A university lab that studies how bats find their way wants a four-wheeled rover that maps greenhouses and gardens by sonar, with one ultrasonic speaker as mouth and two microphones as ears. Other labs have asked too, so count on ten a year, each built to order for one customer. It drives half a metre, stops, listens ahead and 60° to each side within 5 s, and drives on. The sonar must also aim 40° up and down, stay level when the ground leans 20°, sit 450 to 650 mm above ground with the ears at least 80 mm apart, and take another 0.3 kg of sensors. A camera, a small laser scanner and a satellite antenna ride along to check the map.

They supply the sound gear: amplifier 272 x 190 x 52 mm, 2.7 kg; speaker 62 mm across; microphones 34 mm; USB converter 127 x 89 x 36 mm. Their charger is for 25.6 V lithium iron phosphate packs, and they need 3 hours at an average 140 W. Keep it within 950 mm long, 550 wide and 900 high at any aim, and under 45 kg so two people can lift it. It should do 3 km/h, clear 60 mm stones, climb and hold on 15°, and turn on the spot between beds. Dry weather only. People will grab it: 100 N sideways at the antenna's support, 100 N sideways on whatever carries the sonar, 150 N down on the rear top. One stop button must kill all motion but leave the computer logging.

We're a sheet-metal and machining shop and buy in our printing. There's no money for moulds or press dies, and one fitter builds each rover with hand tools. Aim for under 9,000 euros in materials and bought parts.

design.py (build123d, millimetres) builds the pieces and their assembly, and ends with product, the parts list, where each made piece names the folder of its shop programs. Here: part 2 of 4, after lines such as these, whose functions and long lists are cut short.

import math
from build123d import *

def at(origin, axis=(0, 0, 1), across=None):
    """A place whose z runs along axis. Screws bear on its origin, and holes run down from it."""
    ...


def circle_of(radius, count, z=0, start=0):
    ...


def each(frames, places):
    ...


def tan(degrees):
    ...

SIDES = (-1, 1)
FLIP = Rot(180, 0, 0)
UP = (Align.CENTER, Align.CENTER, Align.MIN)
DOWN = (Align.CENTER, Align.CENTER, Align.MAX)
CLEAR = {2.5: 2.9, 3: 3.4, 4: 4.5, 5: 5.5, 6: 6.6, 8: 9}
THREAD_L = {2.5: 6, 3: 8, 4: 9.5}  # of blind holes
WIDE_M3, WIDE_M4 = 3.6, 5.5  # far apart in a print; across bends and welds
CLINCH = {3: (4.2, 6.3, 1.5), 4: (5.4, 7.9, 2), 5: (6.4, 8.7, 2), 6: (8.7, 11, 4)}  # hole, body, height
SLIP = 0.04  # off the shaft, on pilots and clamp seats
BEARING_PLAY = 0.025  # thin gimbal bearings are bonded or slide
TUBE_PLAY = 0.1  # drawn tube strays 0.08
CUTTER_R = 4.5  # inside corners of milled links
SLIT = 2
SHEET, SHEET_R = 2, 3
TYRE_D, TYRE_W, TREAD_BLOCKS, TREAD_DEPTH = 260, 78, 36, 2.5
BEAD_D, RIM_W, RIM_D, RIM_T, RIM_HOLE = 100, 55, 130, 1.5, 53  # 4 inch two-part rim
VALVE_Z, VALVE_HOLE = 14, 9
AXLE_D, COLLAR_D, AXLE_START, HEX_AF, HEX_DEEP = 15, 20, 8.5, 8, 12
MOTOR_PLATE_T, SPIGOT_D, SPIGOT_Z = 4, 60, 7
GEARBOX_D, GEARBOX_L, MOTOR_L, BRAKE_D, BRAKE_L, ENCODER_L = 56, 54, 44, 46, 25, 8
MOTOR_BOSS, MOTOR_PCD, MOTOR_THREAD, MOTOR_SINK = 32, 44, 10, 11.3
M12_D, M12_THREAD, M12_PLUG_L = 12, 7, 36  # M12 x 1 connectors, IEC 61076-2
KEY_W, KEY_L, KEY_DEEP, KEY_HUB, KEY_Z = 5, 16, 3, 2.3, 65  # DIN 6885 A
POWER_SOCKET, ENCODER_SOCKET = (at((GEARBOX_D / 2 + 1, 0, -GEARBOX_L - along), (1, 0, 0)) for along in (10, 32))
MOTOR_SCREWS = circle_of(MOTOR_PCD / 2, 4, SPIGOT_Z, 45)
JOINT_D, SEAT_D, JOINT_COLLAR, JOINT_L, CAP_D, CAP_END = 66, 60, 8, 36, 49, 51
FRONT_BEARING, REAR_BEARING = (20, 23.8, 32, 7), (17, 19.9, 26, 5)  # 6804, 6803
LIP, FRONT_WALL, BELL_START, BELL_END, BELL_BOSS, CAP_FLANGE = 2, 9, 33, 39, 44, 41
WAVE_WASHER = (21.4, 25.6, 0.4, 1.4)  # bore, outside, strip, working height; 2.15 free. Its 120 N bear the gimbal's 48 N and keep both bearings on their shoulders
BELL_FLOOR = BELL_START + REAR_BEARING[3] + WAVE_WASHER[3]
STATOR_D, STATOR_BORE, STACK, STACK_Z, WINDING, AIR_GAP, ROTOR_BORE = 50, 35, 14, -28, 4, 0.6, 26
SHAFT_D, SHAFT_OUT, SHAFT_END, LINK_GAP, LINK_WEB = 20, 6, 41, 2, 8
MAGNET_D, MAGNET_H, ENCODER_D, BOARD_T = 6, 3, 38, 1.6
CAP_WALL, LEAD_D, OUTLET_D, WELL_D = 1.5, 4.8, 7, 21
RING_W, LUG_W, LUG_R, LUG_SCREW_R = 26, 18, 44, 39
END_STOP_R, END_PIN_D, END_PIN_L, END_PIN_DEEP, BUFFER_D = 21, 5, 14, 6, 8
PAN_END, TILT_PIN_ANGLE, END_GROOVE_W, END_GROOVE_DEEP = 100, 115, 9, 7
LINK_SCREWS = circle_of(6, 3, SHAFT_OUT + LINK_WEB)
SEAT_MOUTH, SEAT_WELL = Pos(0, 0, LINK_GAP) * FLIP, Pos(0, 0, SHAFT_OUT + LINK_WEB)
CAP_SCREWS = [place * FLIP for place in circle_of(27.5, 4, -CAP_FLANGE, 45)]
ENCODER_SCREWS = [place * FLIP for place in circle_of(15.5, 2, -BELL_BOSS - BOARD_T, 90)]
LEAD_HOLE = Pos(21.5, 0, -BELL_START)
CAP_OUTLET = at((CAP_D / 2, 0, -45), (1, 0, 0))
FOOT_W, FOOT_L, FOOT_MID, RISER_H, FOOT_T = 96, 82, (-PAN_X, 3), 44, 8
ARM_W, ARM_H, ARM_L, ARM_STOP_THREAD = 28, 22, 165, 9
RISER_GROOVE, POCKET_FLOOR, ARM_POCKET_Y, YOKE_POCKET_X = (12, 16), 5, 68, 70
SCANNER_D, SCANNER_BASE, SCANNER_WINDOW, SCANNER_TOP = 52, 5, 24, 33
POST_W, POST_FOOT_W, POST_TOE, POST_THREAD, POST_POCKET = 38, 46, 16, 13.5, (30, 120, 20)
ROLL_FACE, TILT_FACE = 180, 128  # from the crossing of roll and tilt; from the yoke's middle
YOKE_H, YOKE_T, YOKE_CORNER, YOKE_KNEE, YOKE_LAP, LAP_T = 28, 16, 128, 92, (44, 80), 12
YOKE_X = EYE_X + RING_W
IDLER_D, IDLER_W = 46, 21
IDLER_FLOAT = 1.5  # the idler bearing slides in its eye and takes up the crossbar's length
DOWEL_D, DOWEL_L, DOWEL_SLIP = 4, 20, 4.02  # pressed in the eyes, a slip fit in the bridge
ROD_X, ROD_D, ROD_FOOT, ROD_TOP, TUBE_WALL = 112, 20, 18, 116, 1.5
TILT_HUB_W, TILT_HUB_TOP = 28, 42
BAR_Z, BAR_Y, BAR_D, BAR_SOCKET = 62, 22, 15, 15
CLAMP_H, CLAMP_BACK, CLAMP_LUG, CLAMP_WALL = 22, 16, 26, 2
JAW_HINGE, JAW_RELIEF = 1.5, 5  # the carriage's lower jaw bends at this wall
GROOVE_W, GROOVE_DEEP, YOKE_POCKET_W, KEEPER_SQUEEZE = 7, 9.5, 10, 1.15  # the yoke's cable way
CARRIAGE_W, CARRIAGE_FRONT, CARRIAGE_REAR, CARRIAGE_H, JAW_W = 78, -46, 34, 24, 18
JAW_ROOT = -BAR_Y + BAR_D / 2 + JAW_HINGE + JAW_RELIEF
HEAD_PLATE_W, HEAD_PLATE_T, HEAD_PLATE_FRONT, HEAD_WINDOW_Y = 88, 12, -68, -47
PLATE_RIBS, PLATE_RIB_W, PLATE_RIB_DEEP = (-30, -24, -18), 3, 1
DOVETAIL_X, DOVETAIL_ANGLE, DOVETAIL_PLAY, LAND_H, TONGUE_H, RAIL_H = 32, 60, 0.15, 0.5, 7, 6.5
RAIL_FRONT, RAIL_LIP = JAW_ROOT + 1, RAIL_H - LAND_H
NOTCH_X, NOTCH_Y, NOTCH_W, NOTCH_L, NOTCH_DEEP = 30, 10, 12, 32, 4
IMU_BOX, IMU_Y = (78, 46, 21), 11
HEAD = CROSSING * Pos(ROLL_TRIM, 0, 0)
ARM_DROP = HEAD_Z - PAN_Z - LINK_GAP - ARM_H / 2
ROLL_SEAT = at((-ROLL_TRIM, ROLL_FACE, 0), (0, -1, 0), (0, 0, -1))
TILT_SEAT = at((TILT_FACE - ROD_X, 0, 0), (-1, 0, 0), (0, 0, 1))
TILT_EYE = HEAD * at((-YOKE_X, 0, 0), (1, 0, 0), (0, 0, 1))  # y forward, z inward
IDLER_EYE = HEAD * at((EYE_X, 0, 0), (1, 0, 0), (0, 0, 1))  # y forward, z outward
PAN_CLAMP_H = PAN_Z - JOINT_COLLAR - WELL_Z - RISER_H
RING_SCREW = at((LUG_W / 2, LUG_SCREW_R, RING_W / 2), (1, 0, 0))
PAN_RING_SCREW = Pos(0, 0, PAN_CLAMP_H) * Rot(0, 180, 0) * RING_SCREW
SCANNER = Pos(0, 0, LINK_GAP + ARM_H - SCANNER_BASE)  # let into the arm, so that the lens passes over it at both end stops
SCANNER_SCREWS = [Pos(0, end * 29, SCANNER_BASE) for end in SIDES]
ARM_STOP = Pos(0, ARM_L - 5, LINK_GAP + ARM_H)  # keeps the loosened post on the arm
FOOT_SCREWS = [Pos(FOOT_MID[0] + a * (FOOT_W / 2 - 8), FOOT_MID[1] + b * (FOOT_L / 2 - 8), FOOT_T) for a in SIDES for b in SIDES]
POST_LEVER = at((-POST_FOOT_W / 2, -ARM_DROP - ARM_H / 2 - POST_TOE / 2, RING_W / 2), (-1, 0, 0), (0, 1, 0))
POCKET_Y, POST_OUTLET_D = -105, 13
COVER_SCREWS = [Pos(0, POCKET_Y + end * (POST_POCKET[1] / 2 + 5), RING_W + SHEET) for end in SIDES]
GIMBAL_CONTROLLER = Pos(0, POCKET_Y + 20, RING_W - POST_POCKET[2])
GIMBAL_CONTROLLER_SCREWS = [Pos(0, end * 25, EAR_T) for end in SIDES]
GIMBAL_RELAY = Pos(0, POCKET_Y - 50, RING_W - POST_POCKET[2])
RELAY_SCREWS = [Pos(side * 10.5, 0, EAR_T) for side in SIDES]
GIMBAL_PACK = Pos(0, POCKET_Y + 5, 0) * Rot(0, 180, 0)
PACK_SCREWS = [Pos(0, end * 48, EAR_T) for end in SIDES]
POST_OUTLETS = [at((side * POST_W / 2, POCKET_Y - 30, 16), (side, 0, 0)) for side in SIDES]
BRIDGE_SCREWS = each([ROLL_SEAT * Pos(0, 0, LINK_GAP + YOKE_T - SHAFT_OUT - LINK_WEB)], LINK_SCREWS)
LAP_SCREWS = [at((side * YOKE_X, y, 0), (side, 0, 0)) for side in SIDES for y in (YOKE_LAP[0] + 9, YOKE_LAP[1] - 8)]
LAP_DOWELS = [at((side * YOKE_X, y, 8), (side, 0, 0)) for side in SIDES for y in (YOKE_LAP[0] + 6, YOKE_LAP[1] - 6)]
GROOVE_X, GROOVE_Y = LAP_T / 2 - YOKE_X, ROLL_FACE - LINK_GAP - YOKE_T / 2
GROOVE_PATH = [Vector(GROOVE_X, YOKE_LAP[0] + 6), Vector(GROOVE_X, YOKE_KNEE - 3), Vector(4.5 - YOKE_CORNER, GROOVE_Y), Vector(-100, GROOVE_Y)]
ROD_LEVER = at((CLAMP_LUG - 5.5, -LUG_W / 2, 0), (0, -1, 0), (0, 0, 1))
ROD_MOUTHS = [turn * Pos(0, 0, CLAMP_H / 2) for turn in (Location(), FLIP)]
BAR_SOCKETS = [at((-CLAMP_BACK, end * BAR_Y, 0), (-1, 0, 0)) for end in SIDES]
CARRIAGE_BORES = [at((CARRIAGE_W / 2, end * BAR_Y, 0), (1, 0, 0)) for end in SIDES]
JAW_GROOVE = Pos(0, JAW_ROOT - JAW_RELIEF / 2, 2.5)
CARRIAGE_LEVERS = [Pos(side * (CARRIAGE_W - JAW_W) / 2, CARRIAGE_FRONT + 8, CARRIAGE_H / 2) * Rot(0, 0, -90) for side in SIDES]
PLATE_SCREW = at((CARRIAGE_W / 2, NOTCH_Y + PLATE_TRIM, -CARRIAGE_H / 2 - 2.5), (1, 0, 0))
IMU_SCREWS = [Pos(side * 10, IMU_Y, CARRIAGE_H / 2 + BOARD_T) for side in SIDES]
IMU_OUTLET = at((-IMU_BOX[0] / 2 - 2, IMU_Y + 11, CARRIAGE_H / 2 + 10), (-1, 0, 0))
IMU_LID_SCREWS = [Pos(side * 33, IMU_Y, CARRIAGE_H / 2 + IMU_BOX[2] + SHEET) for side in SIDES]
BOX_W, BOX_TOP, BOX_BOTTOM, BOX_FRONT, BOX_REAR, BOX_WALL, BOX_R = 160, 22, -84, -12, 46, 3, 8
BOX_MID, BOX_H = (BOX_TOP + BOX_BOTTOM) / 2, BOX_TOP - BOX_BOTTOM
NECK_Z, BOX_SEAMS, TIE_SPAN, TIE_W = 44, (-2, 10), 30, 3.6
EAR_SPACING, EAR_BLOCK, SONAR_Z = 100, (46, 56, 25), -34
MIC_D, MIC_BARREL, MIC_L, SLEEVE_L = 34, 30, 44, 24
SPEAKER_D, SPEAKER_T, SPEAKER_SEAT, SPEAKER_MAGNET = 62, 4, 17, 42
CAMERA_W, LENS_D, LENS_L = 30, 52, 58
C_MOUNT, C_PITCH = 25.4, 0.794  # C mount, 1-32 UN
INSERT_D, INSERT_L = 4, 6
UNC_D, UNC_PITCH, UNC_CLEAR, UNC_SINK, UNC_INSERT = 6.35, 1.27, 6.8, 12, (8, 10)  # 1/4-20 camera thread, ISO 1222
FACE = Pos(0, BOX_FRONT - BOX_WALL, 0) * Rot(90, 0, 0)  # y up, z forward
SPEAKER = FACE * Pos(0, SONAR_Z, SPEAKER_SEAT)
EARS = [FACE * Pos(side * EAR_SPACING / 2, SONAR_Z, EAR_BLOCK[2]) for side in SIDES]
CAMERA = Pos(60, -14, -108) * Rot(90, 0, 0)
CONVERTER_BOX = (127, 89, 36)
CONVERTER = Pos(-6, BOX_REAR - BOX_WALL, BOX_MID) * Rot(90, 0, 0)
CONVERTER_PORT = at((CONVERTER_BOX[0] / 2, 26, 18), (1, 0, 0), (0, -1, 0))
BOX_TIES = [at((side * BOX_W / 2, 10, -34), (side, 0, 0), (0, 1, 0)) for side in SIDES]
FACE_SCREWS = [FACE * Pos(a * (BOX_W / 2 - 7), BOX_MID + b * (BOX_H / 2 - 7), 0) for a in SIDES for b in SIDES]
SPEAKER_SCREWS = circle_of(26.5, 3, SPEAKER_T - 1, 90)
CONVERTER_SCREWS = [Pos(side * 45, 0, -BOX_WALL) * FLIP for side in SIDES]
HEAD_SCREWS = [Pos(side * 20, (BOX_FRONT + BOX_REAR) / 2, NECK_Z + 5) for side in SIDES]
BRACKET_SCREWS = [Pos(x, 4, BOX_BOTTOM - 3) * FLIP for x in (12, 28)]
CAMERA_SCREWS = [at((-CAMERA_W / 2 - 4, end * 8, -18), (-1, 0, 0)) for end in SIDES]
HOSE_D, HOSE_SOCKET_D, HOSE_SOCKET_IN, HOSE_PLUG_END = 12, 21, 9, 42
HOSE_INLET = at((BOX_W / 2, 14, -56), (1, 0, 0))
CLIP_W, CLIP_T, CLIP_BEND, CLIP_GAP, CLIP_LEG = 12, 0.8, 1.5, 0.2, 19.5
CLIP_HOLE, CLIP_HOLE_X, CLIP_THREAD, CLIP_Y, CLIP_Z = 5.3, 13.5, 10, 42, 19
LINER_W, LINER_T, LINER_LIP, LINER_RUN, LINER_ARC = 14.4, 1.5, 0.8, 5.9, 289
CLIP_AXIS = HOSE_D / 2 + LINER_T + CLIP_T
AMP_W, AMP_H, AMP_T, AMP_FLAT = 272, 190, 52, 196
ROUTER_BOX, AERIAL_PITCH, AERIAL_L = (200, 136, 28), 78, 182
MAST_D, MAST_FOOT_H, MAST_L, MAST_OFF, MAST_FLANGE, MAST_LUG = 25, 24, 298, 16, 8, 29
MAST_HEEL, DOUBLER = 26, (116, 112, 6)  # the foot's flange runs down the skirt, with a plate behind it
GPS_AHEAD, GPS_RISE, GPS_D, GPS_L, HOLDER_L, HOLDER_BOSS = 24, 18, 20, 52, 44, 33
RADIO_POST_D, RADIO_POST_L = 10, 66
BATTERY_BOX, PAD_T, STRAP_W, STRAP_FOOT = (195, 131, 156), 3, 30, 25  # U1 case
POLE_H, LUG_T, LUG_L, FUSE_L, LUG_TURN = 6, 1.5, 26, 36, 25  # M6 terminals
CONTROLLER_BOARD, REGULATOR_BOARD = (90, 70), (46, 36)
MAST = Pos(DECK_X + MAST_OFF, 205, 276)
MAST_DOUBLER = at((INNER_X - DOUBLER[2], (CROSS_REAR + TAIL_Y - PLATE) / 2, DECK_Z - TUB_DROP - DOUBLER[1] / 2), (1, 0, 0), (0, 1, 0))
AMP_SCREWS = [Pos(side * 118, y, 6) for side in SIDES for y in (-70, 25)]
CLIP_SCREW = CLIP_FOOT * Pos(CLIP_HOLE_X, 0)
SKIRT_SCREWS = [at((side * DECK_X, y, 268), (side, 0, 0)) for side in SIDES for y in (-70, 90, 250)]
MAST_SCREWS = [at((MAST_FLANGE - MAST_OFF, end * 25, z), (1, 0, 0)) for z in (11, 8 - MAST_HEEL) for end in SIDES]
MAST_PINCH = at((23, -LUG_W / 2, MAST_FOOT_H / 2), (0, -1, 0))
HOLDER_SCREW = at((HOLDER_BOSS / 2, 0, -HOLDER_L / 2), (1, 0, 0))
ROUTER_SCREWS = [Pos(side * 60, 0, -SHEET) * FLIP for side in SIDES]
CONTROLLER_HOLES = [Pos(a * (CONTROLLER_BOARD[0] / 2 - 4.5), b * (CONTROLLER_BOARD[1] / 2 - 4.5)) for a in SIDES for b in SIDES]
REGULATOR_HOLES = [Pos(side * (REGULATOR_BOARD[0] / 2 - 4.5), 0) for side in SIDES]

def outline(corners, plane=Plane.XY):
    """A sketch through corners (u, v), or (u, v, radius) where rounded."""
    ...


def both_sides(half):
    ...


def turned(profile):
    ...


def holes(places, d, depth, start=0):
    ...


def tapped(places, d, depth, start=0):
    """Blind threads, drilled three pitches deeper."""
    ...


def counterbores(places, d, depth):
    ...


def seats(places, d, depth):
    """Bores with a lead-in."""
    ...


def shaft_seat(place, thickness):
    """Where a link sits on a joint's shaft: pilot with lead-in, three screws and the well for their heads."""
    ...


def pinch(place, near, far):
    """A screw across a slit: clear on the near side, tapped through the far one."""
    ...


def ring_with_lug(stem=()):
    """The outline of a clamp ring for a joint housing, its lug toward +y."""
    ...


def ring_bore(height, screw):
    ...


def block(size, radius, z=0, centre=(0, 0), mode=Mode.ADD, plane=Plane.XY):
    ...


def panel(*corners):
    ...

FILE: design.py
def make_end_bell():
    r, pilot, bearing, floor = SEAT_D / 2 - 0.1, STATOR_D / 2, (REAR_BEARING[2] + BEARING_PLAY) / 2, BELL_FLOOR
    with BuildPart() as bell:
        turned([(bearing + 0.4, -BELL_START), (pilot - 0.4, -BELL_START), (pilot, -BELL_START - 0.4), (pilot, -JOINT_L), (r, -JOINT_L), (r, -BELL_END),
                (ENCODER_D / 2, -BELL_END), (ENCODER_D / 2, -BELL_BOSS), (11.5, -BELL_BOSS), (11.5, -floor), (bearing, -floor), (bearing, -BELL_START - 0.4)])
        holes(CAP_SCREWS, CLEAR[2.5], CAP_FLANGE - JOINT_L)
        holes([LEAD_HOLE], LEAD_D, BELL_END - BELL_START)
        tapped(ENCODER_SCREWS, 2.5, THREAD_L[2.5], BOARD_T)
    return bell.part


def make_joint_cap():
    r, dome = SEAT_D / 2 - 0.1, CAP_D / 2
    with BuildPart() as cap:
        turned([(dome - CAP_WALL, -BELL_END), (r, -BELL_END), (r, -CAP_FLANGE), (dome, -CAP_FLANGE), (dome, 1 - CAP_END), (dome - 1, -CAP_END),
                (0, -CAP_END), (0, CAP_WALL - CAP_END), (dome - CAP_WALL, CAP_WALL - CAP_END)])
        holes(CAP_SCREWS, CLEAR[2.5], CAP_FLANGE - BELL_END)
        holes([CAP_OUTLET], OUTLET_D, 3)
    return cap.part


def make_joint_shaft():
    r, rotor, rear = (SHAFT_D - BEARING_PLAY) / 2, (ROTOR_BORE - SLIP) / 2, (REAR_BEARING[0] - BEARING_PLAY) / 2
    shoulder = STACK_Z + STACK + 2
    with BuildPart() as shaft:
        turned([(0, SHAFT_OUT), (r - 0.5, SHAFT_OUT), (r, SHAFT_OUT - 0.5), (r, -FRONT_WALL), (r + 1.5, -FRONT_WALL), (r + 1.5, shoulder + 2), (14.5, shoulder + 2), (14.5, shoulder),
                (rotor, shoulder), (rotor, STACK_Z - 2), (rotor - 0.5, STACK_Z - 2.5), (rear + 1.2, STACK_Z - 2.5), (rear + 1.2, -BELL_START),
                (rear, -BELL_START), (rear, 0.5 - SHAFT_END), (rear - 0.5, -SHAFT_END), (0, -SHAFT_END)])
        tapped(LINK_SCREWS, 4, THREAD_L[4], LINK_WEB)
        holes([Pos(0, 0, -SHAFT_END) * FLIP], MAGNET_D + 0.1, MAGNET_H)
    return shaft.part


def make_idler_pin():
    r, end = (SHAFT_D - BEARING_PLAY) / 2, -JOINT_COLLAR - FRONT_BEARING[3] - 1
    with BuildPart() as pin:
        turned([(0, SHAFT_OUT), (r - 0.5, SHAFT_OUT), (r, SHAFT_OUT - 0.5), (r, 1), (r + 1.5, 1), (r + 1.5, -JOINT_COLLAR), (r, -JOINT_COLLAR), (r, end + 0.5), (r - 0.5, end), (0, end)])
        tapped(LINK_SCREWS, 4, THREAD_L[4], LINK_WEB)
    return pin.part


# Gimbal links

def make_pan_riser():
    with BuildPart() as riser:
        block((FOOT_W, FOOT_L, RISER_H), 8, centre=FOOT_MID)
        holes([Pos(0, 0, RISER_H)], SEAT_D, RISER_H)
        holes(each([Pos(0, 0, RISER_H)], FOOT_SCREWS), CLEAR[5], RISER_H, FOOT_T)
        with Locations((FOOT_W / 2, 0, RISER_H)):
            Box(FOOT_W / 2, *RISER_GROOVE, align=DOWN, mode=Mode.SUBTRACT)  # the pan motor's lead
    return riser.part


def make_pan_clamp():
    with BuildPart() as clamp:
        block((FOOT_W, FOOT_L, FOOT_T), 8, centre=FOOT_MID)
        extrude(ring_with_lug(), PAN_CLAMP_H)
        ring_bore(PAN_CLAMP_H, PAN_RING_SCREW)
        holes(FOOT_SCREWS, CLEAR[5], FOOT_T)
    return clamp.part


def pan_groove():
    with BuildSketch(Plane.XY.offset(LINK_GAP)) as groove:
        with BuildLine(mode=Mode.PRIVATE):
            sweep = CenterArc((0, 0), END_STOP_R, 90 - PAN_END, 2 * PAN_END)
        SlotArc(sweep, END_GROOVE_W)
    return groove.sketch


def make_pan_arm():
    with BuildPart() as arm:
        with BuildSketch(Plane.XY.offset(LINK_GAP)) as plan:
            Circle(JOINT_D / 2)
            with Locations((0, ARM_L / 2)):
                RectangleRounded(ARM_W - 0.1, ARM_L, 3)
            fillet([v for v in plan.vertices() if 1 < v.Y < JOINT_D / 2], 12)
        extrude(amount=ARM_H)
        shaft_seat(Location(), ARM_H)
        counterbores([SCANNER], JOINT_D + 1, SCANNER_BASE)
        block((ARM_W - 8, 56, ARM_H - POCKET_FLOOR), CUTTER_R, LINK_GAP, (0, ARM_POCKET_Y), Mode.SUBTRACT)
        tapped(each([SCANNER], SCANNER_SCREWS), 2.5, THREAD_L[2.5], SCANNER_BASE)
        extrude(pan_groove(), END_GROOVE_DEEP, dir=(0, 0, 1), mode=Mode.SUBTRACT)
        tapped([ARM_STOP], 3, ARM_STOP_THREAD)
    return arm.part


def make_roll_post():
    top, low = -ARM_DROP + ARM_H / 2, -ARM_DROP - ARM_H / 2
    stem = both_sides([(POST_W / 2, 0), (POST_W / 2, top + 16, 8), (POST_FOOT_W / 2, top + 8, 8), (POST_FOOT_W / 2, low - POST_TOE, 2)])
    with BuildPart() as post:
        extrude(ring_with_lug(stem), RING_W, dir=(0, 0, 1))
        ring_bore(RING_W, RING_SCREW)
        with BuildSketch():  # the window that slides on the pan arm, its corners relieved
            with Locations((0, -ARM_DROP)):
                Rectangle(ARM_W, ARM_H + 0.1)
                with GridLocations(ARM_W - 4, ARM_H - 4, 2, 2):
                    Circle(3.5)
            with Locations((0, low - 10)):
                Rectangle(SLIT, 22)
        extrude(amount=RING_W, mode=Mode.SUBTRACT)
        holes([POST_LEVER], CLEAR[4], POST_FOOT_W / 2)
        tapped([POST_LEVER], 4, POST_THREAD, POST_FOOT_W / 2)
        block(POST_POCKET, CUTTER_R, RING_W - POST_POCKET[2], (0, POCKET_Y), Mode.SUBTRACT)  # for controller and relay
        tapped(COVER_SCREWS, 3, THREAD_L[3], SHEET)
        holes(each([GIMBAL_CONTROLLER], GIMBAL_CONTROLLER_SCREWS) + each([GIMBAL_RELAY], RELAY_SCREWS) + each([GIMBAL_PACK], PACK_SCREWS), 3, 10)
        holes(POST_OUTLETS, POST_OUTLET_D, 5)
    return post.part


def make_post_cover():
    with BuildPart() as cover:
        block((POST_W - 1, POST_POCKET[1] + 20, SHEET), 4, RING_W, (0, POCKET_Y))
        holes(COVER_SCREWS, CLEAR[3], SHEET)
    return cover.part


def yoke_groove():
    with BuildSketch(Plane.XY.offset(-YOKE_H / 2)) as groove:
        with BuildLine():
            FilletPolyline(*GROOVE_PATH, radius=12)
            offset(amount=GROOVE_W / 2)
        make_face()
    return groove.sketch


def make_cable_keeper():  # fits the groove one way and the pocket the other
    with BuildPart() as keeper:
        block((YOKE_POCKET_W * KEEPER_SQUEEZE, GROOVE_W * KEEPER_SQUEEZE, PAD_T), 1)
    return keeper.part


def make_yoke_bridge():
    rear, tip = ROLL_FACE - LINK_GAP, YOKE_LAP[0] + 0.3
    half = [(YOKE_CORNER, rear, 14), (YOKE_X, YOKE_KNEE, 30), (YOKE_X, tip), (YOKE_X - LAP_T, tip),
            (YOKE_X - LAP_T, YOKE_KNEE - 6, 20), (YOKE_CORNER - 9, rear - YOKE_T, 8)]
    with BuildPart() as bridge:
        extrude(outline(both_sides(half)), YOKE_H / 2, both=True)
        seats([ROLL_SEAT * SEAT_MOUTH], SHAFT_D, SHAFT_OUT - LINK_GAP)
        holes(BRIDGE_SCREWS, CLEAR[4], YOKE_T)
        holes(LAP_SCREWS, CLEAR[4], LAP_T)
        seats(LAP_DOWELS, DOWEL_SLIP, LAP_T)
        for side in SIDES:
            block((84, YOKE_POCKET_W, YOKE_H - POCKET_FLOOR), CUTTER_R, -YOKE_H / 2, (side * YOKE_POCKET_X, GROOVE_Y), Mode.SUBTRACT)
        extrude(yoke_groove(), GROOVE_DEEP, dir=(0, 0, 1), mode=Mode.SUBTRACT)
    return bridge.part


def make_tilt_eye():
    with BuildPart() as eye:
        extrude(ring_with_lug(both_sides([(YOKE_H / 2, 0), (YOKE_H / 2, -YOKE_LAP[1], 2)])), RING_W, dir=(0, 0, 1))
        ring_bore(RING_W, RING_SCREW)
        with Locations((0, -YOKE_LAP[0])):
            Box(YOKE_H, YOKE_LAP[1], LAP_T, align=(Align.CENTER, Align.MAX, Align.MIN), mode=Mode.SUBTRACT)
        holes(each([TILT_EYE.inverse() * HEAD], LAP_SCREWS[:2]), 4, RING_W)
        holes(each([TILT_EYE.inverse() * HEAD], LAP_DOWELS[:2]), DOWEL_D, RING_W)
    return eye.part


def make_idler_eye():
    with BuildPart() as eye:
        with BuildSketch() as side:
            Circle(IDLER_D / 2)
            with Locations((0, -YOKE_LAP[1] / 2)):
                RectangleRounded(YOKE_H, YOKE_LAP[1], 2)
            fillet([v for v in side.vertices() if -IDLER_D / 2 < v.Y < -1], 12)
        extrude(amount=IDLER_W)
        with Locations((0, -YOKE_LAP[0], RING_W - LAP_T)):
            Box(YOKE_H, YOKE_LAP[1], LAP_T, align=(Align.CENTER, Align.MAX, Align.MIN), mode=Mode.SUBTRACT)
        seats([FLIP], FRONT_BEARING[2] + BEARING_PLAY, FRONT_BEARING[3] + IDLER_FLOAT)
        holes([FLIP], FRONT_BEARING[2] - 4, IDLER_W - POCKET_FLOOR)
        holes(each([IDLER_EYE.inverse() * HEAD], LAP_SCREWS[2:]), 4, RING_W)
        holes(each([IDLER_EYE.inverse() * HEAD], LAP_DOWELS[2:]), DOWEL_D, RING_W)
    return eye.part


def make_tilt_hub():
    w = TILT_HUB_W / 2
    with BuildPart() as hub:
        with BuildSketch(Plane.YZ):
            Circle(w + 1)
            Rectangle(TILT_HUB_W + 2, ROD_FOOT, align=(Align.CENTER, Align.MIN))
        extrude(amount=w, both=True)
        Cylinder(w - 0.5, TILT_HUB_TOP, align=UP)
        seats([Pos(0, 0, TILT_HUB_TOP)], ROD_D + TUBE_PLAY, TILT_HUB_TOP - ROD_FOOT)
        shaft_seat(TILT_SEAT, TILT_HUB_W)
    return hub.part


def tube(d, length):
    Cylinder(d / 2, length, align=UP)
    Cylinder(d / 2 - TUBE_WALL, length, align=UP, mode=Mode.SUBTRACT)


def make_cradle_rod():
    with BuildPart() as rod:
        tube(ROD_D, ROD_TOP - ROD_FOOT)
    return rod.part


def make_cross_tube():
    with BuildPart() as bar:
        tube(BAR_D, 2 * (ROD_X - CLAMP_BACK + BAR_SOCKET))
    return bar.part


def make_rod_plug():
    stem, head = ROD_D / 2 - TUBE_WALL - 0.15, ROD_D / 2 + 1
    with BuildPart() as plug:
        turned([(0, -8), (stem - 0.5, -8), (stem, -7.5), (stem, 0), (head, 0), (head, 4), (head - 1, 5), (0, 5)])
    return plug.part


def make_rod_clamp():
    y, ring = BAR_Y + BAR_D / 2 + 3, ROD_D / 2 + CLAMP_WALL
    half = [(-CLAMP_BACK, y, 2), (1, y, 2), (1, LUG_W / 2), (CLAMP_LUG, LUG_W / 2, 1)]
    with BuildPart() as clamp:
        with BuildSketch() as plan:
            add(outline(half + [(x, -y, *r) for x, y, *r in reversed(half)]))
            Circle(ring)
            fillet([v for v in plan.vertices() if abs(math.hypot(v.X, v.Y) - ring) < 0.01], CUTTER_R)
        extrude(amount=CLAMP_H / 2, both=True)
        seats(ROD_MOUTHS, ROD_D + TUBE_PLAY, CLAMP_H)
        seats(BAR_SOCKETS, BAR_D + TUBE_PLAY, BAR_SOCKET)
        with Locations((CLAMP_LUG / 2, 0)):
            Box(CLAMP_LUG, SLIT, CLAMP_H, mode=Mode.SUBTRACT)
        pinch(ROD_LEVER, LUG_W / 2, LUG_W / 2)
    return clamp.part


def flank(depth, play=0):
    """The dovetail's half width at a depth under the carriage."""
    return DOVETAIL_X + play - depth / tan(DOVETAIL_ANGLE)


def make_carriage():
    h = CARRIAGE_H / 2
    groove = both_sides([(flank(0, DOVETAIL_PLAY), -h), (flank(RAIL_LIP, DOVETAIL_PLAY), -h - RAIL_LIP), (flank(RAIL_LIP, DOVETAIL_PLAY), -h - RAIL_H)])
    with BuildPart() as carriage:
        block((CARRIAGE_W, CARRIAGE_REAR - CARRIAGE_FRONT, CARRIAGE_H + RAIL_H), 3, -h - RAIL_H, (0, (CARRIAGE_FRONT + CARRIAGE_REAR) / 2))
        extrude(outline(groove, Plane.XZ), CARRIAGE_W, both=True, mode=Mode.SUBTRACT)
        with Locations((0, CARRIAGE_FRONT, -h)):
            Box(CARRIAGE_W, 2 * (RAIL_FRONT - CARRIAGE_FRONT), RAIL_H, align=DOWN, mode=Mode.SUBTRACT)
        block((CARRIAGE_W - 2 * JAW_W, 2 * (JAW_ROOT - CARRIAGE_FRONT), CARRIAGE_H), 7, -h, (0, CARRIAGE_FRONT), Mode.SUBTRACT)  # between the two clamps
        holes(CARRIAGE_BORES, BAR_D + TUBE_PLAY, CARRIAGE_W)
        with Locations((0, CARRIAGE_FRONT)):
            Box(CARRIAGE_W, -2 * (CARRIAGE_FRONT + BAR_Y), SLIT, mode=Mode.SUBTRACT)
        with Locations(JAW_GROOVE):
            Box(CARRIAGE_W, JAW_RELIEF, CARRIAGE_H, align=DOWN, mode=Mode.SUBTRACT)
        for lever in CARRIAGE_LEVERS:
            pinch(lever, h, h)
        holes([PLATE_SCREW], 4, CARRIAGE_W / 2)
        tapped(IMU_SCREWS, 2.5, THREAD_L[2.5], BOARD_T)
        tapped(IMU_LID_SCREWS, 3, THREAD_L[3], IMU_BOX[2] + SHEET)
    return carriage.part


def make_head_plate():
    w, top = HEAD_PLATE_W / 2, NECK_Z + HEAD_PLATE_T
    section = both_sides([(w, NECK_Z), (w, top - TONGUE_H), (flank(TONGUE_H), top - TONGUE_H), (flank(LAND_H), top - LAND_H), (flank(LAND_H), top)])
    with BuildPart() as plate:
        extrude(outline(both_sides([(w, CARRIAGE_REAR, 4), (w, HEAD_PLATE_FRONT + 18, 12), (w - 22, HEAD_PLATE_FRONT, 25)]), Plane.XY.offset(NECK_Z)), HEAD_PLATE_T, dir=(0, 0, 1))
        extrude(outline(section, Plane.XZ), HEAD_PLATE_W, both=True, mode=Mode.INTERSECT)
        block((NOTCH_W, NOTCH_L, -NOTCH_DEEP), CUTTER_R, top, (NOTCH_X + NOTCH_W / 2, NOTCH_Y), Mode.SUBTRACT)
        holes(HEAD_SCREWS, UNC_CLEAR, HEAD_PLATE_T)
        counterbores(HEAD_SCREWS, UNC_SINK, TONGUE_H)
        block((46, 24, HEAD_PLATE_T), 10, NECK_Z, (0, HEAD_WINDOW_Y), Mode.SUBTRACT)
        holes([Pos(side * 36, -40, NECK_Z + HEAD_PLATE_T) for side in SIDES], 4, HEAD_PLATE_T)  # spare threads for further sensors
        with Locations(*[(0, y, top) for y in PLATE_RIBS]):
            Box(HEAD_PLATE_W, PLATE_RIB_W, PLATE_RIB_DEEP, align=DOWN, mode=Mode.SUBTRACT)
    return plate.part


def make_sensor_housing():
    w, l, h = IMU_BOX
    with BuildPart() as housing:
        block(IMU_BOX, 4, CARRIAGE_H / 2, (0, IMU_Y))
        with Locations(IMU_OUTLET):
            Cylinder(6, 3, align=DOWN)
        block((w - 22, l - 9, h), 3, CARRIAGE_H / 2, (0, IMU_Y), Mode.SUBTRACT)
        holes(IMU_LID_SCREWS, CLEAR[3], h, SHEET)
        holes([IMU_OUTLET], 7, 18)
    return housing.part


def make_sensor_lid():
    top = CARRIAGE_H / 2 + IMU_BOX[2]
    with BuildPart() as lid:
        block((*IMU_BOX[:2], SHEET), 4, top, (0, IMU_Y))
        block((52, 20, 1), 2, top + SHEET - 0.6, (0, IMU_Y), Mode.SUBTRACT)
        holes(IMU_LID_SCREWS, CLEAR[3], SHEET)
    return lid.part


# Sonar head

def make_sonar_box():
    mouth, deep = Plane(FACE).offset(-BOX_WALL), BOX_REAR - BOX_FRONT
    with BuildPart() as box:
        block((BOX_W, BOX_H, -deep), BOX_R, centre=(0, BOX_MID), plane=mouth)
        fillet(box.edges().group_by(Axis.Y)[-1], 3)
        with BuildSketch(*[Plane.XZ.offset(-y) for y in BOX_SEAMS]):
            with Locations((0, BOX_MID)):
                Rectangle(BOX_W + 2, BOX_H + 2)
                RectangleRounded(BOX_W - 1.6, BOX_H - 1.6, BOX_R - 0.8, mode=Mode.SUBTRACT)
        extrude(amount=1.5, mode=Mode.SUBTRACT)
        block((BOX_W - 2 * BOX_WALL, BOX_H - 2 * BOX_WALL, BOX_WALL - deep), BOX_R - BOX_WALL, centre=(0, BOX_MID), mode=Mode.SUBTRACT, plane=mouth)
        with Locations(*each(FACE_SCREWS, [Pos(0, 0, -BOX_WALL)])):
            Cylinder(5, deep - 1, align=DOWN)
        block((64, 30, NECK_Z - BOX_TOP), 8, BOX_TOP, (0, (BOX_FRONT + BOX_REAR) / 2))  # neck
        block((22, 22, NECK_Z), 4, 0, (0, (BOX_FRONT + BOX_REAR) / 2), Mode.SUBTRACT)
        with Locations(*each(BRACKET_SCREWS, [Pos(0, 0, -4)])):
            Cylinder(5, 6.5, align=DOWN)
        holes(FACE_SCREWS, INSERT_D, INSERT_L + 1.5, BOX_WALL)
        holes(BRACKET_SCREWS, INSERT_D, INSERT_L + 2, 3)
        holes(HEAD_SCREWS, UNC_INSERT[0], UNC_INSERT[1] + 2, 5)
        holes(each([CONVERTER], CONVERTER_SCREWS), CLEAR[3], BOX_WALL)
        holes([HOSE_INLET], HOSE_SOCKET_D + 0.5, BOX_WALL)
        with Locations(*BOX_TIES):
            with GridLocations(TIE_SPAN + 2, 0, 2, 1):
                Box(2, TIE_W + 1, BOX_WALL, align=DOWN, mode=Mode.SUBTRACT)
        holes([at((8, BOX_FRONT, (BOX_TOP + NECK_Z) / 2), (0, -1, 0))], 10, deep)  # timing and trigger loops
        block((5, 26, BOX_WALL), 2, BOX_BOTTOM, (62, BOX_FRONT), Mode.SUBTRACT)  # the camera's lead is laid in here before the face goes on
    return box.part


def make_sonar_face():
    front = Plane(FACE)
    with BuildPart() as face:
        block((BOX_W, BOX_H, -BOX_WALL), BOX_R, centre=(0, BOX_MID), plane=front)
        for side in SIDES:
            block(EAR_BLOCK, 4, centre=(side * EAR_SPACING / 2, SONAR_Z + 2), plane=front)
        fillet(face.edges().group_by(Axis.Y)[0], 2)
        with Locations(SPEAKER):
            Cylinder(SPEAKER_D / 2, SPEAKER_SEAT, align=DOWN)
        counterbores([SPEAKER], SPEAKER_D + 1, EAR_BLOCK[2])
        holes([SPEAKER], SPEAKER_MAGNET + 1, SPEAKER_SEAT + BOX_WALL)
        holes(EARS, MIC_D, EAR_BLOCK[2] + BOX_WALL)
        holes(each(EARS, [at((0, EAR_BLOCK[1] / 2 + 2, -EAR_BLOCK[2] / 2), (0, 1, 0))]), 15, 3)  # a round recess on each ear
        holes(each([SPEAKER], SPEAKER_SCREWS), INSERT_D, INSERT_L + 1.5, SPEAKER_T - 1)
        holes(FACE_SCREWS, WIDE_M3, BOX_WALL)
    return face.part


def make_camera_bracket():
    x, low = CAMERA.position.X - CAMERA_W / 2, CAMERA.position.Z - CAMERA_W / 2
    with BuildPart() as bracket:
        extrude(outline([(4, BOX_BOTTOM), (x, BOX_BOTTOM), (x, low), (x - 7, low, 2), (x - 7, BOX_BOTTOM - 8, 4), (4, BOX_BOTTOM - 8, 2)], Plane.XZ.offset(12)), 26, dir=(0, 1, 0))
        for screws in (BRACKET_SCREWS, each([CAMERA], CAMERA_SCREWS)):
            holes(screws, CLEAR[3], 4)
            counterbores(screws, 6.5, 5)
    return bracket.part


# Mast and radio

def make_mast_doubler():  # carries the mast's moment to the cross wall and the tail wall
    here = MAST_DOUBLER.inverse()
    with BuildPart() as doubler:
        block(DOUBLER, 6)
        holes(each([here * MAST], MAST_SCREWS), CLINCH[5][0], 25)
        holes([here * SKIRT_SCREWS[-1]], 12, 25)  # round a deck nut
    return doubler.part

def make_mast_foot():
    half = [(-MAST_OFF, 32, 1), (MAST_FLANGE - MAST_OFF, 32, 2), (MAST_FLANGE - MAST_OFF, 16, CUTTER_R), (8, 16, 12), (16, LUG_W / 2, CUTTER_R), (MAST_LUG, LUG_W / 2, 1)]
    with BuildPart() as foot:
        extrude(outline(half + [(x, -y, r) for x, y, r in reversed(half)]), MAST_FOOT_H, dir=(0, 0, 1))
        extrude(outline(half[:2] + [(x, -y, r) for x, y, r in half[1::-1]]), MAST_HEEL, dir=(0, 0, -1))  # the mast stands on this heel
        seats([Pos(0, 0, MAST_FOOT_H)], MAST_D + TUBE_PLAY, MAST_FOOT_H)
        with Locations((20, 0)):
            Box(20, SLIT, MAST_FOOT_H, align=UP, mode=Mode.SUBTRACT)
        pinch(MAST_PINCH, LUG_W / 2, LUG_W / 2)
        holes(MAST_SCREWS, CLEAR[5], MAST_FLANGE)
    return foot.part


def make_mast():
    with BuildPart() as mast:
        tube(MAST_D, MAST_L)
        holes([Pos(0, 0, MAST_L) * HOLDER_SCREW], CLEAR[4], HOLDER_BOSS)
    return mast.part


def make_antenna_holder():
    seat = Pos(0, -GPS_AHEAD, GPS_RISE)
    with BuildPart() as holder:
        with Locations((0, 0, 3)):
            Cylinder(MAST_D / 2 + 2.5, HOLDER_L + 3, align=DOWN)
        with Locations(seat):
            Cylinder(GPS_D / 2 + 1, HOLDER_L + GPS_RISE, align=DOWN)
        with Locations(HOLDER_SCREW):
            Cylinder(5, HOLDER_BOSS, align=DOWN)
        holes([Location()], MAST_D + 0.4, HOLDER_L)
        holes([seat], 8.4, 4)
        with BuildSketch(Plane(seat).offset(-4)):  # holds the nut while the antenna is screwed in
            RegularPolygon(13.3 / 2, 6, major_radius=False)
        extrude(amount=-5, mode=Mode.SUBTRACT)
        holes([seat], GPS_D - 2, HOLDER_L + GPS_RISE, 9)
        holes([HOLDER_SCREW], CLEAR[4], HOLDER_BOSS)
    return holder.part


def make_radio_post():
    with BuildPart() as post:
        Cylinder(RADIO_POST_D / 2, RADIO_POST_L, align=UP)
        chamfer(post.edges().filter_by(GeomType.CIRCLE), 0.5)
        tapped([Pos(0, 0, RADIO_POST_L), FLIP], 4, THREAD_L[4])
    return post.part


# Circuit boards, bare

def make_controller_board():
    with BuildPart() as board:
        block((*CONTROLLER_BOARD, BOARD_T), 2)
        counterbores(CONTROLLER_HOLES, 3.2, BOARD_T)
    return board.part


def make_regulator_board():
    with BuildPart() as board:
        block((*REGULATOR_BOARD, BOARD_T), 2)
        counterbores(REGULATOR_HOLES, 3.2, BOARD_T)
    return board.part


def make_encoder_board():
    with BuildPart() as board:
        Cylinder(ENCODER_D / 2, BOARD_T, align=UP)
        holes(each([Pos(0, 0, BELL_BOSS + BOARD_T)], ENCODER_SCREWS), 2.7, BOARD_T)
    return board.part


# Bought parts

def socket(across, top, depth):
    with BuildSketch(Plane.XY.offset(top)) as hexagon:
        RegularPolygon(across / 2, 6, major_radius=False)
    extrude(hexagon.sketch, -depth, mode=Mode.SUBTRACT)


def hexagon(across, height, z=0):
    with BuildSketch(Plane.XY.offset(z)) as sketch:
        RegularPolygon(across / 2, 6, major_radius=False)
    extrude(sketch.sketch, height)


def shank(d, length):
    return [(0, -length), (0.38 * d, -length), (d / 2, 0.12 * d - length)]


def make_cap_screw(d, length):  # ISO 4762
    head, key = {2.5: (4.5, 2), 3: (5.5, 2.5), 4: (7, 3), 5: (8.5, 4), 6: (10, 5)}[d]
    with BuildPart() as screw:
        turned([*shank(d, length), (d / 2, 0), (head / 2, 0), (head / 2, 0.9 * d), (0.45 * head, d), (0, d)])
        socket(key, d, 0.55 * d)
    return screw.part


def make_button_screw(d, length):  # ISO 7380
    with BuildPart() as screw:
        turned([*shank(d, length), (d / 2, 0), (0.95 * d, 0), (0.95 * d, 0.1 * d), (0.55 * d, 0.55 * d, 0.4 * d), (0, 0.55 * d)])
        socket(0.62 * d, 0.55 * d, 0.33 * d)
    return screw.part


def make_motor_screw():  # ISO 10642 M5x16
    with BuildPart() as screw:
        turned([*shank(5, 16), (2.5, -3.1), (5.6, 0), (0, 0)])
        socket(3, 0, 2.3)
    return screw.part


def make_dowel(d, length):  # ISO 2338
    with BuildPart() as dowel:
        Cylinder(d / 2, length, align=UP)
        chamfer(dowel.edges().filter_by(GeomType.CIRCLE), 0.4)
    return dowel.part


def make_camera_screw():
    with BuildPart() as screw:
        turned([*shank(UNC_D, 12.7), (UNC_D / 2, 0), (5.5, 0), (5.5, 4, 1), (0, 4)])
        socket(4, 4, 2.5)
    return screw.part


def make_wheel_bolt():  # ISO 4017 M8x20
    with BuildPart() as bolt:
        turned([*shank(8, 20), (4, 0), (0, 0)])
        hexagon(13, 5.3)
    return bolt.part


def make_nut(d, across, height, collar=0):
    with BuildPart() as nut:
        hexagon(across, height)
        if collar:
            Cylinder(0.46 * across, height + collar, align=UP)
        Cylinder(d / 2, height + collar, align=UP, mode=Mode.SUBTRACT)
    return nut.part


def make_clinch_nut(d):
    hole, body, height = CLINCH[d]
    with BuildPart() as nut:
        turned([(d / 2, -0.9), (hole / 2, -0.9), (hole / 2, 0), (body / 2, 0), (body / 2, height), (d / 2, height)])
    return nut.part


def make_ring(bore, outside, height, align=UP):
    """Washers, inserts, standoffs, sleeves and magnets."""
    with BuildPart() as ring:
        Cylinder(outside / 2, height, align=align)
        if bore:
            Cylinder(bore / 2, height, align=align, mode=Mode.SUBTRACT)
    return ring.part


def make_inner_ring(bearing):
    bore, ring, _, width = bearing
    with BuildPart() as inner:
        turned([(bore / 2 + 0.3, 0), (ring / 2, 0), (ring / 2, width), (bore / 2 + 0.3, width), (bore / 2, width - 0.3), (bore / 2, 0.3)])
    return inner.part


def make_outer_ring(bearing):
    """With its balls and seals, which lie below the ring's faces."""
    _, ring, outside, width = bearing
    r, land = outside / 2, outside / 2 - (outside - ring) / 4
    with BuildPart() as outer:
        turned([(ring / 2 + 0.05, 0.3), (land, 0.3), (land, 0), (r - 0.3, 0), (r, 0.3), (r, width - 0.3), (r - 0.3, width), (land, width), (land, width - 0.3), (ring / 2 + 0.05, width - 0.3)])
    return outer.part


def make_lever(length):
    with BuildPart() as lever:
        turned([*shank(4, length), (2, 0), (4.5, 0), (5.5, 3), (5.5, 10, 1.5), (0, 10)])
        extrude(outline([(0, -4.5), (18, -3, 2), (18, 3, 2), (0, 4.5)], Plane.XY.offset(5.5)), 4, dir=(0, 0, 1))
    return lever.part


def make_shaft_circlip():  # DIN 471 15 x 1
    with BuildPart() as ring:
        with BuildSketch():
            with Locations((0, 0.4)):
                Circle(8.9)
            with Locations((-3.4, -8.4), (3.4, -8.4)):
                Circle(1.7)
                Circle(0.85, mode=Mode.SUBTRACT)
            Circle(7.15, mode=Mode.SUBTRACT)
            Rectangle(3.2, 12, align=(Align.CENTER, Align.MAX), mode=Mode.SUBTRACT)
        extrude(amount=1)
    return ring.part


def make_bore_circlip():  # DIN 472 35 x 1.5
    with BuildPart() as ring:
        with BuildSketch():
            Circle(18.5)
            with Locations((0, -0.7)):
                Circle(15.8, mode=Mode.SUBTRACT)
            with Locations((-6, -14.3), (6, -14.3)):
                Circle(2.5)
                Circle(1.25, mode=Mode.SUBTRACT)
            Rectangle(6.8, 20, align=(Align.CENTER, Align.MAX), mode=Mode.SUBTRACT)
        extrude(amount=1.5)
    return ring.part


def make_shaft_seal():  # DIN 3760 20 x 35 x 7, air side at z = 0
    with BuildPart() as seal:
        turned([(17, 0), (17.5, 0.7), (17.5, 6.3), (17, 7), (15.5, 7), (15.5, 2), (12.1, 2), (12.5, 6.6), (11.6, 6.6), (10, 5), (11.4, 2), (10, 0.5), (11.5, 0)])
    return seal.part


def make_wave_washer():
    bore, outside, t, height = WAVE_WASHER
    turns = [math.radians(10 * k) for k in range(36)]
    rims = [Edge.make_spline([(d / 2 * math.cos(a), d / 2 * math.sin(a), (height - t) / 2 * (1 + math.cos(4 * a))) for a in turns], periodic=True) for d in (bore, outside)]
    with BuildPart() as washer:
        extrude(Face.make_surface_from_curves(*rims), t, dir=(0, 0, 1))
    return washer.part


def make_hose_socket():
    r = HOSE_SOCKET_D / 2
    with BuildPart() as inlet:
        turned([(0, -HOSE_SOCKET_IN), (r, -HOSE_SOCKET_IN), (r, 0), (13, 0), (13, 2), (r, 2), (r, 11), (8, 11), (8, 3), (0, 3)])
    return inlet.part


def make_hose_plug():
    r = HOSE_SOCKET_D / 2
    with BuildPart() as plug:
        turned([(0, 3.5), (7.9, 3.5), (7.9, 11), (r, 11), (r, 3), (12.5, 3), (12.5, 17, 1), (10, 17), (10, 34, 4), (7.5, HOSE_PLUG_END), (0, HOSE_PLUG_END)])
        holes(circle_of(13, 12, 17), 2.4, 14)  # grip of the coupling ring
    return plug.part


def make_converter_plug():  # USB-B, angled
    with BuildPart() as plug:
        block((24, 12, 13), 2, centre=(6, 0))
        Box(7.35, 8, 9, align=DOWN)  # the socket's springs grip it
    return plug.part


def make_m12_plug():
    with BuildPart() as plug:
        turned([(0, M12_THREAD), (M12_D / 2, M12_THREAD), (M12_D / 2, 0), (7.5, 0), (7.5, 12), (6.5, 12), (6.5, 26), (4.5, M12_PLUG_L), (0, M12_PLUG_L)])
    return plug.part


def make_box_tie():
    """Through two slots in the sonar box's side, round the leads behind it."""
    with BuildPart() as tie:
        with BuildSketch(Plane.XZ):
            with Locations((0, -BOX_WALL)):
                RectangleRounded(TIE_SPAN + 2, 2 * BOX_WALL + 2, 1)
                Rectangle(TIE_SPAN, 2 * BOX_WALL, mode=Mode.SUBTRACT)
            with Locations((-TIE_SPAN / 2 - 2.5, -BOX_WALL - 2.5)):
                Rectangle(4, 4)
        extrude(amount=TIE_W / 2, both=True)
    return tie.part


def make_hose_clip():
    """The steel band: lower leg, loop and upper leg. The hose runs along y."""
    loop, bend, upper = CLIP_AXIS - CLIP_T / 2, CLIP_BEND + CLIP_T / 2, 1.5 * CLIP_T + CLIP_GAP
    fall = math.degrees(math.asin((CLIP_AXIS - upper - bend) / (loop + bend)))
    bend_x = (loop + bend) * math.cos(math.radians(fall))
    with BuildPart() as clip:
        with BuildLine(Plane.XZ) as path:
            Line((CLIP_LEG, CLIP_T / 2), (0, CLIP_T / 2))
            CenterArc((0, CLIP_AXIS), loop, -90, -270 - fall)
            CenterArc((bend_x, upper + bend), bend, 180 - fall, 90 + fall)
            Line((bend_x, upper), (CLIP_LEG, upper))
        with BuildSketch(Plane(origin=(CLIP_LEG, 0, CLIP_T / 2), x_dir=(0, 1, 0), z_dir=(-1, 0, 0))):
            Rectangle(CLIP_W, CLIP_T)
        sweep(path=path.line)
        holes([Pos(CLIP_HOLE_X, 0, CLIP_AXIS)], CLIP_HOLE, CLIP_AXIS)
        fillet(clip.edges().filter_by(Axis.Z).group_by(Axis.X)[-1], 0.4 * CLIP_W)
    return clip.part


def make_hose_clip_liner():
    with BuildPart() as liner:
        with BuildSketch(Plane.YZ) as channel:  # its lips grip the band's edges
            with Locations((0, (CLIP_T + LINER_T - LINER_LIP) / 2)):
                Rectangle(LINER_W, CLIP_T + LINER_T + LINER_LIP)
            with Locations((0, CLIP_T / 2)):
                Rectangle(CLIP_W + 0.1, CLIP_T + 0.1, mode=Mode.SUBTRACT)
            with Locations((0, -LINER_LIP / 2)):
                Rectangle(CLIP_W - 4, LINER_LIP, mode=Mode.SUBTRACT)
        extrude(amount=LINER_RUN)
        revolve(channel.sketch, Axis((0, 0, CLIP_AXIS), (0, 1, 0)), LINER_ARC)
        split(bisect_by=Plane.XY)  # the screw presses the lips flat
    return liner.part


def make_cable_tie():
    """Round a cross tube and the lead behind it."""
    with BuildPart() as tie:
        with BuildSketch(mode=Mode.PRIVATE) as bundle:
            Circle(BAR_D / 2)
            SlotCenterPoint((0, 4.5), (0, 9.1), 3.2)
        extrude(offset(bundle.sketch, 1, mode=Mode.PRIVATE) - bundle.sketch, 2.5)
        block((4.5, 3.6, 4.5), 0.5, -1, (0, -BAR_D / 2 - 2.2))
    return tie.part


def make_terminal_boot():
    with BuildPart() as boot:
        turned([(7.7, -POLE_H), (10, -POLE_H), (10, 7.5, 2), (0, 7.5), (0, 6), (7.7, 6)])
        with Locations((10, 0, LUG_T + 0.5)):
            Box(8, 7.5, 2 * POLE_H, align=DOWN, mode=Mode.SUBTRACT)
    return boot.part


def ring_tongue():
    Cylinder(7, LUG_T, align=UP)
    Box(14, 7, LUG_T, align=(Align.MIN, Align.CENTER, Align.MIN))
    counterbores([Location()], 6.4, LUG_T)


def make_terminal_lug():
    with BuildPart() as lug:
        ring_tongue()
        with Locations(at((LUG_L, 0, LUG_T / 2), (1, 0, 0))):
            Cylinder(4.5, LUG_L - 12, align=DOWN)
    return lug.part


def make_terminal_fuse():
    with BuildPart() as fuse:
        ring_tongue()
        block((FUSE_L - 12, 14, 12), 2, LUG_T / 2 - 6, (FUSE_L / 2 + 6, 0))
    return fuse.part


def make_socket_cap():
    with BuildPart() as cap:
        turned([(7.7, 2), (9.5, 2), (9.5, 9, 1), (0, 9), (0, 7), (7.7, 7)])
    return cap.part


def make_key():
    with BuildPart() as key:
        with BuildSketch():
            SlotOverall(KEY_L, KEY_W)
        extrude(amount=KEY_W)
    return key.part


def make_grommet(hole, panel_t):
    r = hole / 2
    with BuildPart() as grommet:
        turned([(r - 2.5, 2), (r + 2.5, 2, 0.8), (r + 2.5, 0), (r, 0), (r, -panel_t), (r + 1, -panel_t), (r - 0.5, -panel_t - 2), (r - 2.5, -panel_t - 2)])
    return grommet.part


def make_cable_bush(hole, wall):
    r = hole / 2
    with BuildPart() as bush:
        turned([(r - 0.5, 0.6), (r + 0.4, 0.6), (r + 0.4, 0), (r + 0.1, 0), (r + 0.1, -wall), (r - 0.5, -wall)])
    return bush.part


def tyre_cavity(gap):
    half = [(BEAD_D / 2 + gap, RIM_W / 2 - 8 - gap), (RIM_D / 2 + 2, RIM_W / 2 - 6 - gap), (88, TYRE_W / 2 - 4 - gap, 20), (TYRE_D / 2 - 7 - gap, TYRE_W / 2 - 4 - gap, 24)]
    return half + [(c[0], -c[1], *c[2:]) for c in reversed(half)]


def make_tyre():
    r, w, shoulder = TYRE_D / 2, TYRE_W / 2, 30

    def carcass(under):
        half = [(BEAD_D / 2, RIM_W / 2, 3.5), (RIM_D / 2 + 1, RIM_W / 2), (84, w - under, 24), (r - under, w - under, shoulder - under)]
        return outline(half + [(c[0], -c[1], *c[2:]) for c in reversed(half)], Plane.XZ)

    def groove(z0, z1, depth):
        return ((carcass(-1).face() & panel((r - 24, 0, z0), (r + 2, 0, z0), (r + 2, 0, z1), (r - 24, 0, z1))).face() - carcass(depth).face()).face()

    rows = [-w - 2, -24, -8, 8, 24, w + 2]
    across = [Solid.revolve(groove(a, b, TREAD_DEPTH - 0.5), 1.4, Axis.Z) for a, b in zip(rows, rows[1:])]
    section = carcass(0).face() - outline(tyre_cavity(0), Plane.XZ).face() - [groove(z - 1.2, z + 1.2, TREAD_DEPTH) for z in rows[1:-1]]
    with BuildPart() as tyre:
        revolve(section.face(), Axis.Z)
        add([cut.rotate(Axis.Z, (k + 0.2 + row % 2 / 2) * 360 / TREAD_BLOCKS) for row, cut in enumerate(across) for k in range(TREAD_BLOCKS)], clean=False, mode=Mode.SUBTRACT)
    return tyre.part


def make_rim_plug():  # shuts the inner rim half's valve hole
    with BuildPart() as plug:
        turned([(0, 0), (VALVE_HOLE / 2 + 0.2, 0), (VALVE_HOLE / 2 + 0.2, -RIM_T - 0.3), (VALVE_HOLE / 2 + 1.5, -RIM_T - 0.3), (VALVE_HOLE / 2 + 1.5, -RIM_T - 1.8), (0, -RIM_T - 1.8)])
    return plug.part


def make_inner_tube():
    with BuildPart() as inner:
        turned(tyre_cavity(0.1))
        with Locations(at((BEAD_D / 2 + 0.5, 0, VALVE_Z), (1, 0, 0))):
            Cylinder(3.8, 12, align=DOWN)
        with Locations((BEAD_D / 2 - 11, 0, VALVE_Z - 4.5)):
            Cylinder(4.2, 24, align=UP)  # bent valve with its cap
        revolve(outline(tyre_cavity(1.3), Plane.XZ), Axis.Z, mode=Mode.SUBTRACT)
    return inner.part


def make_gearmotor():
    r, brake, boss, can = GEARBOX_D / 2, BRAKE_D / 2, (MOTOR_BOSS - SLIP) / 2, GEARBOX_L + MOTOR_L
    cap, end = can + BRAKE_L, can + BRAKE_L + ENCODER_L
    with BuildPart() as motor:
        turned([(0, -8), (5.1, -8), (5.1, 2.5), (boss, 2.5), (boss, 0), (r, 0), (r, -GEARBOX_L), (r - 0.5, -GEARBOX_L), (r - 0.5, -can, 1),
                (brake, -can), (brake, -cap), (brake - 4, -cap), (brake - 4, -end, 1), (0, -end)])
        with Locations(POWER_SOCKET, ENCODER_SOCKET):
            Cylinder(M12_D / 2, 2 * M12_THREAD)
        holes(MOTOR_SCREWS, 5, MOTOR_THREAD, SPIGOT_Z)
    return motor.part


def make_gearmotor_shaft():
    with BuildPart() as shaft:
        with Locations((0, 0, -7.5)):
            Cylinder(5, 14, align=UP)
        hexagon(HEX_AF, AXLE_START + HEX_DEEP - 0.5)
    return shaft.part


def make_stator():
    with BuildPart() as stator:
        turned([(STATOR_BORE / 2, 0), (STATOR_D / 2, 0), (STATOR_D / 2, STACK), (STATOR_BORE / 2, STACK)])
        with PolarLocations(STATOR_BORE / 2, 18):
            Box(2.4, 1.2, STACK, align=UP, mode=Mode.SUBTRACT)
    return stator.part


def make_windings():
    with BuildPart() as windings:
        for z, end in ((0, -WINDING), (STACK, STACK + WINDING)):
            turned([(18.8, z), (23.4, z), (23.4, end, 1.2), (18.8, end, 1.2)])
    return windings.part


def make_rotor():
    r = STATOR_BORE / 2 - AIR_GAP
    with BuildPart() as rotor:
        turned([(ROTOR_BORE / 2, -2), (r, -2), (r, STACK + 2), (ROTOR_BORE / 2, STACK + 2)])
        with PolarLocations(r, 20):
            Box(4, 0.5, 4 * STACK, mode=Mode.SUBTRACT)  # between the magnets
    return rotor.part


def make_amplifier():
    x, flat = AMP_W / 2, AMP_FLAT / 2
    with BuildPart() as amp:
        extrude(outline(both_sides([(x, 0), (x, AMP_T - 24, 6), (flat, AMP_T, 20)]), Plane.XZ), AMP_H / 2, both=True)
        chamfer(amp.faces().sort_by(Axis.Y)[-1].edges().filter_by(lambda e: e.center().Z > 1), 3)
        with BuildSketch(Plane.XZ.offset(-12)) as skin:
            with Locations((0, AMP_T - 12)):
                Rectangle(AMP_W + 2, 50)
            add(outline(both_sides([(x - 3, 0), (x - 3, AMP_T - 26, 5), (flat - 1, AMP_T - 3, 18)])), mode=Mode.SUBTRACT)
        extrude(amount=-4, mode=Mode.SUBTRACT)  # seam between the cover and the heat sink
        rib = skin.sketch.face() & panel((-116, 12, 0), (116, 12, 0), (116, 12, AMP_T + 1), (-116, 12, AMP_T + 1))
        extrude([Pos(0, -12 - 11 * k) * rib.face() for k in range(8)], 5, dir=(0, -1, 0), mode=Mode.SUBTRACT)
        block((42, 4, 1), 1, AMP_T - 1, (0, 6), Mode.SUBTRACT)  # pilot light
        holes(AMP_SCREWS, CLEAR[4], 6)
        counterbores(AMP_SCREWS, 9, AMP_T)
        tapped([CLIP_SCREW], 5, CLIP_THREAD)  # for the hose clip
        with Locations((x, 30, 8), (-x, 30, 8)):
            Box(8, 100, 11, mode=Mode.SUBTRACT)  # terminal bays
    return amp.part


def make_router():
    w, l, h = ROUTER_BOX
    with BuildPart() as router:
        block(ROUTER_BOX, 14)
        fillet(router.edges().group_by(Axis.Z)[-1], 8)
        with Locations((-39, -l / 2, 11)):
            with GridLocations(15, 0, 4, 1):
                Box(12, 16, 10, mode=Mode.SUBTRACT)  # RJ45 sockets
        with Locations((20, -l / 2, 11)):
            Box(12, 16, 10, mode=Mode.SUBTRACT)
        holes([at((58, -l / 2, 11), (0, -1, 0))], 6, 8)
        holes([at((k * AERIAL_PITCH, -l / 2, 13), (0, -1, 0)) for k in (-1, 0, 1)], 8, 5)
        holes(ROUTER_SCREWS, 4, 10, SHEET)
    return router.part


def make_router_aerial():
    with BuildPart() as aerial:
        with BuildPart(mode=Mode.PRIVATE) as whip:
            turned([(0, -8), (6.5, -8, 3), (6.5, 40), (3.5, AERIAL_L, 2.5), (0, AERIAL_L)])
        with Locations((0, -8)):
            add(whip.part)
        with Locations(at((0, 5, 0), (0, 1, 0))):
            Cylinder(4, 12, align=DOWN)
    return aerial.part


def make_radio():
    with BuildPart() as radio:
        block((20, 12, 28), 3)
        block((26, 14, 50), 4, 28)
        fillet(radio.edges().group_by(Axis.Z)[-1], 3)
        Cylinder(2, 8, align=DOWN)
    return radio.part


def make_receiver():
    with BuildPart() as receiver:
        block((24, 14, 42), 4)
        fillet(receiver.edges().group_by(Axis.Z)[-1], 3)
        holes([FLIP], 4, 10)
    return receiver.part


def make_gps_antenna():
    with BuildPart() as antenna:
        turned([(0, -14), (4, -14), (4, 0), (GPS_D / 2, 0), (GPS_D / 2, GPS_L, 3), (0, GPS_L)])
    return antenna.part


def make_scanner():
    with BuildPart() as scanner:
        turned([(0, 0), (JOINT_D / 2 - 0.5, 0), (JOINT_D / 2 - 0.5, SCANNER_BASE, 1), (0, SCANNER_BASE)])
        holes(SCANNER_SCREWS, CLEAR[2.5], SCANNER_BASE)
    return scanner.part


def make_scanner_window():
    with BuildPart() as window:
        turned([(0, SCANNER_BASE), (SCANNER_D / 2 - 0.5, SCANNER_BASE), (SCANNER_D / 2, SCANNER_WINDOW), (0, SCANNER_WINDOW)])
    return window.part


def make_scanner_cap():
    with BuildPart() as cap:
        turned([(0, SCANNER_WINDOW), (SCANNER_D / 2, SCANNER_WINDOW), (SCANNER_D / 2, SCANNER_TOP, 3), (0, SCANNER_TOP)])
    return cap.part


def make_speaker():
    with BuildPart() as speaker:
        turned([(0, -22), (SPEAKER_MAGNET / 2, -22, 2), (SPEAKER_MAGNET / 2, 0), (SPEAKER_D / 2, 0), (SPEAKER_D / 2, SPEAKER_T, 1), (20, SPEAKER_T),
                (16, 1), (13, 3.5, 2), (10, 1), (7, 3.5, 2), (4, 1), (0.5, 8), (0, 8)])  # ring diaphragm and phase plug
        holes(SPEAKER_SCREWS, CLEAR[3], SPEAKER_T)
        counterbores(SPEAKER_SCREWS, 6.2, 2)
    return speaker.part


def make_microphone():
    with BuildPart() as mic:
        turned([(0, 6 - MIC_L), (MIC_BARREL / 2, 6 - MIC_L, 1), (MIC_BARREL / 2, 0), (MIC_D / 2 - 0.5, 0), (MIC_D / 2 - 0.5, 6, 1), (14, 6), (14, 5), (0, 5)])
        holes([Pos(0, 0, 5), *circle_of(5.5, 6, 5), *circle_of(11, 12, 5)], 3.5, 1)  # grille
    return mic.part


def make_signal_converter():
    with BuildPart() as converter:
        block(CONVERTER_BOX, 6)
        with Locations(CONVERTER_PORT):
            Box(7.3, 8, 9.5, align=DOWN, mode=Mode.SUBTRACT)  # USB-B
        with Locations((0, 38, 36), (0, -38, 36)):
            Box(100, 13, 14, align=DOWN, mode=Mode.SUBTRACT)  # screw terminals
        holes(CONVERTER_SCREWS, 3, 7, BOX_WALL)
    return converter.part


def make_camera():
    with BuildPart() as camera:
        block((CAMERA_W, CAMERA_W, -34), 2)
        holes(CAMERA_SCREWS, 3, 6, 4)
        holes([Location()], C_MOUNT, 4)
    return camera.part
